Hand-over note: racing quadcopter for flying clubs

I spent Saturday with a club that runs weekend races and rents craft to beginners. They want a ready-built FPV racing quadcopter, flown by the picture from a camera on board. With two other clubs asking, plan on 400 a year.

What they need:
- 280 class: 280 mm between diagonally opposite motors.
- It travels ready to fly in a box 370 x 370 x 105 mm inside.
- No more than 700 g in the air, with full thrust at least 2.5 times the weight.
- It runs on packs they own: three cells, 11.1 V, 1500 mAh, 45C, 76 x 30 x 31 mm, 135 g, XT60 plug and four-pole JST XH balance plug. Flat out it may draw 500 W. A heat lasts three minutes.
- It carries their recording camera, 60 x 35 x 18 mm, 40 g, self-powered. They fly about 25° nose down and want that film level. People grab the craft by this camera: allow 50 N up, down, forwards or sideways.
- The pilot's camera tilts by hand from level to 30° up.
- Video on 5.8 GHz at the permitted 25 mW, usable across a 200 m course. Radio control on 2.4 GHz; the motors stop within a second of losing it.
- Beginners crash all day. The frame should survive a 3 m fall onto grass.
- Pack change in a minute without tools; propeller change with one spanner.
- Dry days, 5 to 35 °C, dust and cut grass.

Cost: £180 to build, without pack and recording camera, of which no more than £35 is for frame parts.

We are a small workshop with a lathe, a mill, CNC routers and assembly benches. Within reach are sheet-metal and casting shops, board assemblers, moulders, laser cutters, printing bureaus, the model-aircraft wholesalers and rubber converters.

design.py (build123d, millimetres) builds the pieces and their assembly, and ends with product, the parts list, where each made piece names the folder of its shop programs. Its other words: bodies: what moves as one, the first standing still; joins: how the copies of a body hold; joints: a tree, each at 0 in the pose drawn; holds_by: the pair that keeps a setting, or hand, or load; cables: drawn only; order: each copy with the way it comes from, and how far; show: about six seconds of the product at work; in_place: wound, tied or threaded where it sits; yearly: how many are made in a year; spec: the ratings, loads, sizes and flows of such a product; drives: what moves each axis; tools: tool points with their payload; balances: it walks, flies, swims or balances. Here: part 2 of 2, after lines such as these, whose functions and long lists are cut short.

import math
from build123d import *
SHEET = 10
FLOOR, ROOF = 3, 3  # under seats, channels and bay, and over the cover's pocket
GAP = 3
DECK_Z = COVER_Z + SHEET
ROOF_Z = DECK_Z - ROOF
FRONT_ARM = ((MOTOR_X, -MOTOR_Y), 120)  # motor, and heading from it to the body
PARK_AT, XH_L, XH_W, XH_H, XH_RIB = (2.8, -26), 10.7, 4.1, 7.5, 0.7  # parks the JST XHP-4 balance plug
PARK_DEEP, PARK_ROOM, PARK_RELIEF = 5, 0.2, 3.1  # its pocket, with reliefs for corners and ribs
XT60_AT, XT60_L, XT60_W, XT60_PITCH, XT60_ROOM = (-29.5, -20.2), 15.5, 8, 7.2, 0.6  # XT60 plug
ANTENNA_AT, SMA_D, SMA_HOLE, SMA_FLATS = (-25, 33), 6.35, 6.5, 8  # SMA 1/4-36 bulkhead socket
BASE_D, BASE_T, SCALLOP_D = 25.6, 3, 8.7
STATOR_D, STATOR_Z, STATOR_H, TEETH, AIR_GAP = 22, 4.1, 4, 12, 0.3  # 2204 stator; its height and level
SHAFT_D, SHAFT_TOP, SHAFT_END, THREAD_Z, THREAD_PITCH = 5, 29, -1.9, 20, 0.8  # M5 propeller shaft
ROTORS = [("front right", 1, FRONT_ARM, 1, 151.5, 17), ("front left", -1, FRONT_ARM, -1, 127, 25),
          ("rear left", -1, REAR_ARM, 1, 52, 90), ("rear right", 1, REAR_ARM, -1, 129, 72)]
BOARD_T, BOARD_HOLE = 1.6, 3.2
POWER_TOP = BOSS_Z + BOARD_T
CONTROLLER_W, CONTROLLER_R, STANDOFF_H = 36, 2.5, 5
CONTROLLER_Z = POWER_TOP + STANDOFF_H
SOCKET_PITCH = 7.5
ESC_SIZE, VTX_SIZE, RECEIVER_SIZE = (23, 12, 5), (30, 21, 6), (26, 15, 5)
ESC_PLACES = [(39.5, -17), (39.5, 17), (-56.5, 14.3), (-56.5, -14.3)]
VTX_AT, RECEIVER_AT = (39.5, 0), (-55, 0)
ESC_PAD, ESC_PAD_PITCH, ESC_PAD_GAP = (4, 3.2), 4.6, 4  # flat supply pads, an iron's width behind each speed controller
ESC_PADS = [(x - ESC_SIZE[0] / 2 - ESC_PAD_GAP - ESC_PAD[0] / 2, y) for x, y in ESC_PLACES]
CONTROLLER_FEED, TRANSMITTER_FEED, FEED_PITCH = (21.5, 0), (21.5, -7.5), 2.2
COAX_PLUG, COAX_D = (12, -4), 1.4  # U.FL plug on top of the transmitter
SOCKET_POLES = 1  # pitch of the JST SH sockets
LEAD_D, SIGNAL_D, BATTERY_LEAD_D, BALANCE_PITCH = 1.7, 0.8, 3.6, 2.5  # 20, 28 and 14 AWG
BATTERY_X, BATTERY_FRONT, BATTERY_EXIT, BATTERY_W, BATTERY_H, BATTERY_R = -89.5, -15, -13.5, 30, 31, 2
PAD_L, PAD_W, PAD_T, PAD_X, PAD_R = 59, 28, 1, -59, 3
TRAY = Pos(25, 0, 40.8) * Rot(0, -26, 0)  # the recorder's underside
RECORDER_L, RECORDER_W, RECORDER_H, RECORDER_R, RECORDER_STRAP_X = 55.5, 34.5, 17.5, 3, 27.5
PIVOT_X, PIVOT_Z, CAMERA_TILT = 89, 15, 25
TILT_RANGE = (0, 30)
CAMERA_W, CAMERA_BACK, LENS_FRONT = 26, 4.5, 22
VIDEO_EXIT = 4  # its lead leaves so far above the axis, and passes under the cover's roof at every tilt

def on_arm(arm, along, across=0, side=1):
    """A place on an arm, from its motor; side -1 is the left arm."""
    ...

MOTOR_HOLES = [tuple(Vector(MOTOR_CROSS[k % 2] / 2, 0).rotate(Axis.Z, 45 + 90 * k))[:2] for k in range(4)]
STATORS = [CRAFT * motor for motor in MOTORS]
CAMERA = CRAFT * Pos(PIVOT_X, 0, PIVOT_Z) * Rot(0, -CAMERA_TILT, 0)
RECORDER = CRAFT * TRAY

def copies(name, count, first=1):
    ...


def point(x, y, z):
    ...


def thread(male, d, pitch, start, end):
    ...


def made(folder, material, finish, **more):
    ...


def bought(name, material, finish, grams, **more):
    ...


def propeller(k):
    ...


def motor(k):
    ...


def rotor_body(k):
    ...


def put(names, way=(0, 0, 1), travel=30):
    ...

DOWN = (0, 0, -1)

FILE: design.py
TRAY_UP, TRAY_MIDDLE = Plane(TRAY).z_dir, list((RECORDER * Pos(RECORDER_L / 2, 0, -PAD_T)).position)
BLUE = "#1462e6 plastic"
MOTOR = "brushless outrunner motor 2204, 2300 KV, 16 A, M5 shaft, M3 holes 16 x 19"
RECORDER_UNIT = "HD action camera 1080p, cordless, with built-in battery"
NOSE_CAMERA = "FPV camera 26 x 26, 2.8 mm lens, 5 V 75 mA"
ANTENNA = "5.8 GHz circular polarised antenna, SMA"
BATTERY_PLUG = "XT60 plug, female, 60 A, with sleeves"


def cable(d, finish, corners, radius=None):
    """A lead along corners (x, y, z), which it rounds by three and a half diameters."""
    corners = [Vector(point(*c)) for c in corners]
    ways = [(b - a).normalized() for a, b in zip(corners, corners[1:])]
    through = [(corners[0], ways[0])]
    for corner, before, after in zip(corners[1:], ways, ways[1:]):
        reach = (radius or 3.5 * d) * math.tan(math.radians(before.get_angle(after)) / 2)
        through += [(corner - before * reach, before), (corner + after * reach, after)]
    through.append((corners[-1], ways[-1]))
    return {"d": d, "finish": finish, "through": [["frame", list(place), list(way)] for place, way in through]}


def loop(d, finish, places, first, last):
    """A lead that hangs free through places (x, y, z), from the way `first` to the way `last`."""
    curve = Edge.make_spline([Vector(point(*p)) for p in places], [Vector(first).normalized(), Vector(last).normalized()], scale=False)
    return {"d": d, "finish": finish, "through": [["frame", list(curve @ (k / 10)), list(curve % (k / 10))] for k in range(11)]}


def beside(corners, distance):
    """The same way, a distance to its left in plan."""
    ways = [Vector(b[0] - a[0], b[1] - a[1]).normalized() for a, b in zip(corners, corners[1:])]
    mitres = [(a + b) / (1 + a.dot(b)) for a, b in zip(ways[:1] + ways, ways + ways[-1:])]
    return [(x - distance * m.Y, y + distance * m.X, z) for (x, y, z), m in zip(corners, mitres)]


def cores(finishes, corners):
    """Thin wires side by side, from the right of their way to its left."""
    return [cable(SIGNAL_D, finish, beside(corners, (n - (len(finishes) - 1) / 2) * SOCKET_POLES)) for n, finish in enumerate(finishes)]


def phase_leads(k):
    """From the coils along the arm's channel; over the plate's edge at the front, under the flight controller at the rear."""
    _, side, arm, *_ = ROTORS[k]
    low, high = FLOOR + LEAD_D / 2 + 0.1, SHEET + GAP / 2 - 0.2
    end, y = ESC_PLACES[k][0] + ESC_SIZE[0] / 2, -abs(ESC_PLACES[k][1])
    way = [(*on_arm(arm, 7.4), FLOOR + STATOR_Z - 0.8), (*on_arm(arm, 11.3), low)]
    if arm is FRONT_ARM:
        way += [(*on_arm(arm, 58), low), (*on_arm(arm, 68.5), high), (*on_arm(arm, 74.5), high), (end + 7.8, y, high), (end, y, high - 0.4)]
    else:
        way += [(*on_arm(arm, 103), low), (*on_arm(arm, 113), high - 1), (*on_arm(arm, 122), high - 1), (-6.8, -8, high - 1),
                (-34.5, -8, high - 1), (-41, y, high - 1), (end, y, high - 1)]
    way = [(x, side * y, z) for x, y, z in way]
    return [cable(LEAD_D, BLACK, beside(way, n * (LEAD_D + 0.1)), 7 if n == 0 else 5.4) for n in (-1, 0, 1)]


def controller_leads(k):
    """Supply leads that lie flat on the power board's pads, and the signal from the flight controller."""
    x, y = ESC_PLACES[k]
    fore, side, top = math.copysign(1, x), math.copysign(1, y), POWER_TOP + ESC_SIZE[2]
    way = [(ESC_PADS[k][0] - 1, y, POWER_TOP + LEAD_D / 2), (ESC_PADS[k][0] + ESC_PAD[0] / 2, y, POWER_TOP + LEAD_D / 2), (x - ESC_SIZE[0] / 2, y, POWER_TOP + 2)]
    supply = [cable(LEAD_D, finish, beside(way, s * ESC_PAD_PITCH / 2)) for s, finish in ((-side, RED), (side, BLACK))]
    return supply + cores((WHITE, BLACK), [(fore * CONTROLLER_W / 2, side * SOCKET_PITCH, SOCKET_Z), (x - fore * 13, side * SOCKET_PITCH, SOCKET_Z),
                                           (x - fore * 6, y - side * 2.3, top)])


def balance_lead(n):
    """n = 0 is the lowest wire at the battery and the rearmost in the plug."""
    x, z = PARK_AT[0] + (n - 1.5) * BALANCE_PITCH, 36.3 + 2 * n
    return loop(1.6, RED if n == 3 else BLACK, [(BATTERY_EXIT, -13.5, z), (-8 + 0.7 * n, -15.3, z + 0.6), (-3 + 1.9 * n, -21.2, z - 2.5 + 0.3 * n),
                                                (x - 0.3 - 0.2 * n, -25.4, 24), (x, PARK_AT[1], SHEET - PARK_DEEP + XH_H - 0.5)], (1, -0.1, 0.1), (0.05, 0, -1))


def coax():
    """The 120 mm pigtail lies in a loop on top of the boards, under nothing: plugged in, it lets the cover lift 80 mm."""
    x, y, z = VTX_AT[0] + COAX_PLUG[0], VTX_AT[1] + COAX_PLUG[1], POWER_TOP + VTX_SIZE[2] + 0.5
    return cable(COAX_D, "grey rubber", [(x, y - 1.4, z), (x, -21, 15), (41, -21, 16), (41, 10.8, 16.8), (-2.8, 10.8, 16.8),
                                         (ANTENNA_AT[0] + 5.7, ANTENNA_AT[1] - 5.7, ROOF_Z - 4.5)])


def video_lead():
    """From the transmitter to the camera's back, in a bow that leaves slack when the camera is turned level."""
    bow = [((VTX_AT[0] + VTX_SIZE[0] / 2, 5, SHEET + 2.2), (1, 2, 1.8)), ((63, 8, 17.5), (1, -0.3, 0.2)), ((68, 4.5, 17), (1, -1.1, -0.7))]
    end = ["nose camera", list((CAMERA * Pos(-CAMERA_BACK - 4.5, 0, VIDEO_EXIT)).position), list(Plane(CAMERA).x_dir)]
    return {"d": 1.8, "finish": "grey rubber", "through": [*[["frame", point(*place), list(way)] for place, way in bow], end]}


RED, BLACK, WHITE, YELLOW = "#a3221f rubber", "black rubber", "white rubber", "yellow rubber"
SOCKET_Z, PLUG_TOP = CONTROLLER_Z + BOARD_T + 1.5, DECK_Z + 11.6
PLUS_X, MINUS_X = XT60_AT[0] + XT60_PITCH / 2, XT60_AT[0] - XT60_PITCH / 2
CABLES = [
    loop(BATTERY_LEAD_D, RED, [(PLUS_X, XT60_AT[1], PLUG_TOP), (-28.6, -20, 45), (-31, -18.5, 56), (-31, -10, 64.8), (-28.5, 0, 64.5), (-24, 12, 58.5),
                               (-15, 21, 46), (-5, 21, 35.5), (-5.5, 14.5, 36), (BATTERY_EXIT, 12.5, 42.5)], (-0.15, 0, 1), (-1, 0, 0.6)),
    loop(BATTERY_LEAD_D, BLACK, [(MINUS_X, XT60_AT[1], PLUG_TOP), (-32.6, -18, 44), (-34.2, -16.7, 54.5), (-30.5, -8.8, 59.5), (-25.3, -1.3, 60.3), (-20.7, 8.4, 57),
                                 (-13.5, 23.3, 48.7), (-12.7, 26.7, 34.3), (-9.2, 18.2, 30.7), (BATTERY_EXIT, 12.5, 36)], (0, 0, 1), (-1, -0.5, 0.8)),
    *[balance_lead(n) for n in range(4)],
    *[lead for k in range(4) for lead in phase_leads(k) + controller_leads(k)],
    *[cable(SIGNAL_D, finish, [(CONTROLLER_FEED[0], n * FEED_PITCH, POWER_TOP), (22.5, pole * SOCKET_POLES, SOCKET_Z), (CONTROLLER_W / 2, pole * SOCKET_POLES, SOCKET_Z)])
      for n, pole, finish in ((-1.5, -2, WHITE), (-0.5, -1, BLACK), (0.5, 0, RED), (1.5, 1, YELLOW))],
    *[cable(SIGNAL_D, finish, [(TRANSMITTER_FEED[0], y, POWER_TOP + 0.2), (VTX_AT[0] - VTX_SIZE[0] / 2, y, POWER_TOP + 2)])
      for y, finish in ((TRANSMITTER_FEED[1] - FEED_PITCH / 2, RED), (TRANSMITTER_FEED[1] + FEED_PITCH / 2, BLACK))],
    *cores((WHITE, BLACK, RED, YELLOW), [(-CONTROLLER_W / 2, 0, SOCKET_Z), (-30, 0, SOCKET_Z), (-38, 0, POWER_TOP + 3), (RECEIVER_AT[0] + RECEIVER_SIZE[0] / 2, 0, POWER_TOP + 3)]),
    *[cable(1, "grey rubber", [(RECEIVER_AT[0] - RECEIVER_SIZE[0] / 2, s * 4.5, POWER_TOP + 3.5), (-76, s * 4.5, SHEET + GAP / 2), (-95, s * 4.5, SHEET + GAP / 2),
                               (-105, s * 12, SHEET + GAP / 2)]) for s in (-1, 1)],
    coax(),
    video_lead(),
]

product = {
    "name": "FPV racing quadcopter 280",
    "yearly": 400,
    "balances": True,
    "pieces": {
        "Main plate": made("main_plate", "HDPE", BLUE),
        "Cover": made("cover", "HDPE", BLUE),
        "Cradle": made("cradle", "PA12", "#262626 plastic"),
        "Camera bracket": made("camera_bracket", "PA12", "#1c1e24 plastic"),
        "Battery pad": made("battery_pad", "rubber CR", "black rubber"),
        "Recorder pad": made("recorder_pad", "rubber CR", "black rubber"),
        "Propeller washer": made("propeller_washer", "aluminium 6061-T6", "grey anodised"),
        "Power board": made("power_board", "FR4", "black"),
        "Flight controller": made("flight_controller", "FR4", "green"),
        "Motor base": bought(MOTOR, "aluminium 7075", "black anodised", 3.5, threads=[thread(False, 3, 0.5, (*p, 0), (*p, BASE_T)) for p in MOTOR_HOLES]),
        "Stator core": bought(MOTOR, "electrical steel", "#3f8a55 paint", 6),
        "Stator winding": bought(MOTOR, "copper", "copper", 4.5),
        "Motor bell": bought(MOTOR, "aluminium and steel", "black anodised", 11, threads=[thread(True, SHAFT_D, THREAD_PITCH, (0, 0, SHAFT_TOP), (0, 0, THREAD_Z))]),
        "Propeller CW": bought("two-blade propeller 5 x 3 inch, bore 5, clockwise", "PA6-GF30", "#4a4a4c plastic", 2.5),
        "Propeller CCW": bought("two-blade propeller 5 x 3 inch, bore 5, anticlockwise", "PA6-GF30", "#4a4a4c plastic", 2.5),
        "Propeller nut": {"bought": "ISO7040 M5", "finish": "blackened steel"},
        # The motor takes 3 mm of screw. Washer and limiter leave 2.5 (2.8 at the worst), however hard it is tightened; the coils are 1 mm further on.
        "Motor screw": {"bought": "ISO7380 M3x6"},
        "Motor limiter": bought("compression limiter M3 x 3, bore 3.2, outside 4.5, brass", "brass", "brass", 0.2),
        "Stack screw": {"bought": "ISO7380 M3x20"},
        "Board screw": {"bought": "ISO7380 M3x14"},
        "Washer": {"bought": "ISO7089 M3"},
        "Board nut": {"bought": "ISO10511 M3"},
        "Standoff": bought("round spacer M3 x 5, bore 3.2, outside 6, nylon", "PA6", "black plastic", 0.12),
        "Cover screw": {"bought": "ISO10642 M3x20", "finish": "stainless steel"},
        "Cover insert": {"bought": "INSERT M3x6"},
        "Cover spacer": bought("round spacer M3 x 5, bore 3.2, outside 6, nylon", "PA6", "black plastic", 0.12),
        "Cradle screw": {"bought": "ISO4762 M2x20", "finish": "stainless steel"},
        "Cradle insert": {"bought": "INSERT M2x3"},
        "Toe screw": {"bought": "ISO7380 M3x12"},
        "Toe washer": bought("large or penny washer ISO7093 M3, 9 x 0.8, zinc steel", "mild steel", "zinc steel", 0.35),
        "Toe insert": {"bought": "INSERT M3x6"},
        "Bracket screw": {"bought": "TAPPING 2.9x9.5"},
        "Pivot screw": {"bought": "ISO10642 M2x5", "finish": "blackened steel"},
        "Speed controller": bought("brushless speed controller 20 A, 2 to 4 cells, multirotor firmware, sleeved", "FR4", "black plastic", 6),
        "Transmitter": bought("video transmitter 5.8 GHz 25 mW, 7 to 25 V, 5 V camera output, U.FL socket", "FR4", "nickel", 7),
        "Receiver": bought("radio receiver 2.4 GHz, 8 channels, 5 V, failsafe, telemetry", "FR4", "#30343c plastic", 4),
        "XT60 socket": bought("XT60 board connector, male, 60 A", "PA6", "#d2b52a plastic", 3.5),
        "XT60 plug": bought(BATTERY_PLUG, "PA6", "#d2b52a plastic", 3.5),
        "Red sleeve": bought(BATTERY_PLUG, "PVC", "#a3221f plastic", 0.1),
        "Black sleeve": bought(BATTERY_PLUG, "PVC", "black plastic", 0.1),
        "Balance plug": bought("JST XHP-4 plug, 4 poles", "PA6", "#d8d6cc plastic", 0.4),
        "Battery": bought("lithium polymer battery pack 3S 11.1 V 1500 mAh 45C with balance lead", "lithium polymer", "#38393b plastic", 135),
        "Battery strap": bought("hook-and-loop strap 20 x 200", "fabric", "#3c3340 fabric", 3),
        "Recorder strap": bought("hook-and-loop strap 20 x 150, outer end printed DISARM AT RADIO FIRST in white, in three lines", "fabric", "#3c3340 fabric", 2.5),
        "Recorder": bought(RECORDER_UNIT, "ABS", "#2b2b2c plastic", 38),
        "Recorder cooling plate": bought(RECORDER_UNIT, "aluminium", "aluminium", 0.5),
        "Recorder lens": bought(RECORDER_UNIT, "glass", "chrome", 0.11),
        "Nose camera": bought(NOSE_CAMERA, "ABS", "#2b2b2c plastic", 12,
                              threads=[thread(False, 2, 0.4, (0, s * CAMERA_W / 2, 0), (0, s * (CAMERA_W / 2 - 4), 0)) for s in (-1, 1)]),
        "Nose lens": bought(NOSE_CAMERA, "glass", "chrome", 0.11),
        "Antenna socket": bought("SMA bulkhead socket, right angle, on a 120 mm pigtail with U.FL plug", "brass", "gold", 3, threads=[thread(True, SMA_D, 0.706, (0, 0, 0), (0, 0, 10))]),
        "Antenna nut": bought("SMA panel nut 1/4-36", "brass", "gold", 0.3, threads=[thread(False, SMA_D, 0.706, (0, 0, 0), (0, 0, 1.6))]),
        "Antenna washer": bought("SMA toothed lock washer 1/4, 10 x 0.5", "phosphor bronze", "gold", 0.2),
        "Antenna plug": bought(ANTENNA, "brass", "black paint", 2.5, threads=[thread(False, SMA_D, 0.706, (0, 0, 0), (0, 0, 4.5))]),
        "Antenna stem": bought(ANTENNA, "copper", "#8d90a0 plastic", 3),
        "Antenna dish": bought(ANTENNA, "ABS", "#c4c6d0 plastic", 1.5),
        "Antenna cap": bought(ANTENNA, "ABS", "white plastic", 2.5),
    },
    "bodies": {"frame": ["Main plate-1"], **{f"{rotor[0]} rotor": rotor_body(k) for k, rotor in enumerate(ROTORS)},
               "nose camera": ["Nose camera-1", "Nose lens-1", *copies("Pivot screw", 2)]},
    "joins": [*[[copy, "Main plate-1", "press"] for copy in (*copies("Motor limiter", 16), *copies("Cover spacer", 6))],
              # Knurled inserts, melted into their holes
              *[[copy, "Main plate-1", "press"] for copy in copies("Cover insert", 6)],
              *[[copy, "Cover-1", "press"] for copy in copies("Cradle insert", 3)], ["Toe insert-1", "Cradle-1", "press"],
              # Double-sided tape, whose thickness is left out
              *[[copy, "Power board-1", "glue"] for copy in (*copies("Speed controller", 4), "Transmitter-1", "Receiver-1")],
              ["Battery pad-1", "Battery-1", "glue"], ["Recorder pad-1", "Cradle-1", "glue"],  # self-adhesive
              # Fixed in the bought cameras by their makers
              ["Nose lens-1", "Nose camera-1", "glue"], ["Recorder lens-1", "Recorder-1", "glue"], ["Recorder cooling plate-1", "Recorder-1", "glue"],
              # Every machine screw without a lock nut has thread locker, which a key undoes
              *[[copy, f"Motor base-{k // 4 + 1}", "glue"] for k, copy in enumerate(copies("Motor screw", 16))],
              *[[*pair, "glue"] for pair in zip(copies("Cover screw", 6), copies("Cover insert", 6))],
              *[[*pair, "glue"] for pair in zip(copies("Cradle screw", 3), copies("Cradle insert", 3))], ["Toe screw-1", "Toe insert-1", "glue"],
              *[[copy, "Nose camera-1", "glue"] for copy in copies("Pivot screw", 2)],
              ["XT60 socket-1", "Power board-1", "solder"],
              ["XT60 plug-1", "XT60 socket-1", "press"],  # held by its sprung contacts and pulled by hand
              ["Balance plug-1", "Main plate-1", "press"],  # pinched by the pocket's middle, and pulled by its flange
              # The straps close on themselves by hook and loop
              ["Battery strap-1", "Battery-1", "tie"], ["Battery strap-1", "Cover-1", "tie"],
              ["Recorder strap-1", "Recorder-1", "tie"], ["Recorder strap-1", "Cradle-1", "tie"]],
    "joints": [*[{"name": f"{rotor[0]} rotor", "type": "hinge", "on": "frame", "moves": f"{rotor[0]} rotor", "at": list(stator.position), "axis": [0, 0, 1]}
                 for rotor, stator in zip(ROTORS, STATORS)],
               {"name": "camera tilt", "type": "hinge", "on": "frame", "moves": "nose camera", "at": point(PIVOT_X, 0, PIVOT_Z), "axis": [0, -1, 0],
                "range": [angle - CAMERA_TILT for angle in TILT_RANGE], "holds_by": ["Camera bracket-1", "Nose camera-1"]}],
    # 2300 rpm/V gives 0.00415 N m/A: 11 A rated, 16 A peak. At 11.1 V a propeller takes 0.044 N m at 22,000 rpm and lifts 4.7 N.
    "drives": [{"joint": f"{rotor[0]} rotor", "by": [f"Stator core-{k + 1}", f"Motor bell-{k + 1}"], "rated": 0.045, "peak": 0.065, "speed": 132000, "brake": False}
               for k, rotor in enumerate(ROTORS)],
    "tools": [{"on": "Cradle-1", "at": TRAY_MIDDLE, "payload_kg": 0.04}],  # the payload is the recorder itself
    # Rail VBAT: battery, 11.1 V, 67 A allowed, over the two 14 AWG leads and the XT60 (60 A lasting, more in bursts) straight to the power board's planes.
    #   It takes 45 A flat out, and 65 A for the moment in which all four rotors spin up.
    #   The flight controller caps each motor's output at 11.1 V over the pack's voltage; uncapped, a full pack would give 52 A.
    #   It has no fuse: one that opened in the air would drop the craft.
    #   Four speed controllers, 20 A each, on its pads; each drives its motor (16 A peak) over three soldered 20 AWG phase leads.
    # Rail AUX: VBAT behind a 2 A fuse, for all thin leads.
    #   Video transmitter, 0.15 A; it feeds the nose camera 5 V and takes its video over the three-core grey lead; coax to the antenna.
    # Rail 5 V: step-down converter on AUX, 2 A. It feeds the buzzer on the power board, 0.15 A, and through a Schottky diode the flight controller and the receiver, 0.2 A.
    #   Red, black and white wires take 5 V, ground and AUX to the flight controller, and a yellow one brings back the buzzer's signal.
    #   Four more take 5 V, ground, the radio's serial signal and the telemetry between the flight controller's USART2 and the receiver.
    #   The supply's plug has five poles, one of them empty, the receiver's four and the speed controllers' two: AUX can't be plugged onto a signal pin.
    # Rail 3.3 V: regulator on the flight controller, 0.1 A, for its processor and the gyro and accelerometer.
    # USB: 5 V from a computer feeds flight controller and receiver through a diode; a TVS array at the socket guards it and both data lines.
    #   The power board's diode keeps it off the converter, so VBAT and the speed controllers stay dead while the XT60 is pulled.
    # Signals: a white and a black wire from the flight controller to each speed controller. No brakes and no encoders.
    # The JST SH plugs on the wires at the flight controller are left out
    # Low battery: a racing pack has no protection circuit, and the speed controllers have no cut-off, so that the pilot keeps control.
    #   The flight controller measures the pack; from 3.5 V a cell it sounds the buzzer, and by telemetry the alarm of the pilot's radio.
    # The recorder runs on its own cell and has no lead.
    # Stop: the radio's arming switch and the failsafe stop all four drives; pulling the XT60 cuts the supply. The propellers have no guards.
    "cables": CABLES,
    "order": [
        {"put": ["Main plate-1"]}, put(copies("Cover insert", 6)), put(copies("Cover spacer", 6)), put(copies("Motor limiter", 16)),
        *[put(motor(k)) for k in range(4)],
        put(copies("Washer", 16), DOWN), put(copies("Motor screw", 16), DOWN),
        {"group": "power", "steps": [{"put": ["Power board-1"]}, put(["XT60 socket-1"]), put([*copies("Speed controller", 4), "Transmitter-1", "Receiver-1"])]},
        put(["@power"]), put(copies("Washer", 6, 17), DOWN), put([*copies("Stack screw", 4), *copies("Board screw", 2)], DOWN),
        put([*copies("Standoff", 4), *copies("Board nut", 2, 5)]), put(["Flight controller-1"]), put(copies("Board nut", 4)),
        put(["Camera bracket-1"]), put(copies("Bracket screw", 2)), put(["Nose camera-1", "Nose lens-1"], travel=40),
        put(["Pivot screw-1"], (0, -1, 0), 15), put(["Pivot screw-2"], (0, 1, 0), 15),
        {"group": "mount", "steps": [{"put": ["Cradle-1"]}, put(["Toe insert-1"], DOWN), put(["Recorder pad-1"], TRAY_UP)]},
        {"group": "deck", "steps": [
            {"put": ["Cover-1"]}, put(copies("Cradle insert", 3)), put(["Antenna socket-1"], DOWN), put(["Antenna washer-1"]), put(["Antenna nut-1"]),
            put(["@mount"]), put(copies("Cradle screw", 3)), put(["Toe washer-1"], DOWN), put(["Toe screw-1"], DOWN)]},
        # The pigtail is plugged onto the transmitter while the deck is held over the bay.
        put(["@deck"], travel=40), put(copies("Cover screw", 6), travel=50),
        put(["Antenna plug-1", "Antenna stem-1", "Antenna dish-1", "Antenna cap-1"]),
        put(["Recorder-1", "Recorder cooling plate-1", "Recorder lens-1"], TRAY_UP), {"put": ["Recorder strap-1"], "in_place": "threaded"},
        {"group": "pack", "steps": [{"put": ["Battery-1"]}, put(["Battery pad-1"], DOWN)]},
        put(["@pack"], travel=45),
        {"put": ["Battery strap-1"], "in_place": "threaded"},  # threaded before the cover goes on and only closed here
        put(["XT60 plug-1", "Red sleeve-1", "Black sleeve-1"], travel=45), put(["Balance plug-1"], travel=45),
        put([propeller(k) for k in range(4)]), put(copies("Propeller washer", 4)), put(copies("Propeller nut", 4))],
    "show": [{"move": {"camera tilt": -CAMERA_TILT}, "seconds": 0.8}, {"move": {"camera tilt": 0}, "seconds": 0.8},
             {"move": {f"{rotor[0]} rotor": -360 * rotor[3] for rotor in ROTORS}, "seconds": 1.4},
             {"move": {f"{rotor[0]} rotor": -2880 * rotor[3] for rotor in ROTORS}, "seconds": 3, "steady": True}],
    # Loads: each rotor's thrust on a full pack without the throttle cap, and a hand or a knock on the recorder.
    "spec": {"grams": 650, "volts": 11.1, "watts": 500,
             "loads": [*[{"on": copy, "newtons": 5.6, "way": [0, 0, 1]} for copy in copies("Motor bell", 4)],
                       *[{"on": "Cradle-1", "newtons": 50, "way": way, "at": TRAY_MIDDLE} for way in ([0, 0, -1], [0, 0, 1], [1, 0, 0], [0, 1, 0])]]},
}
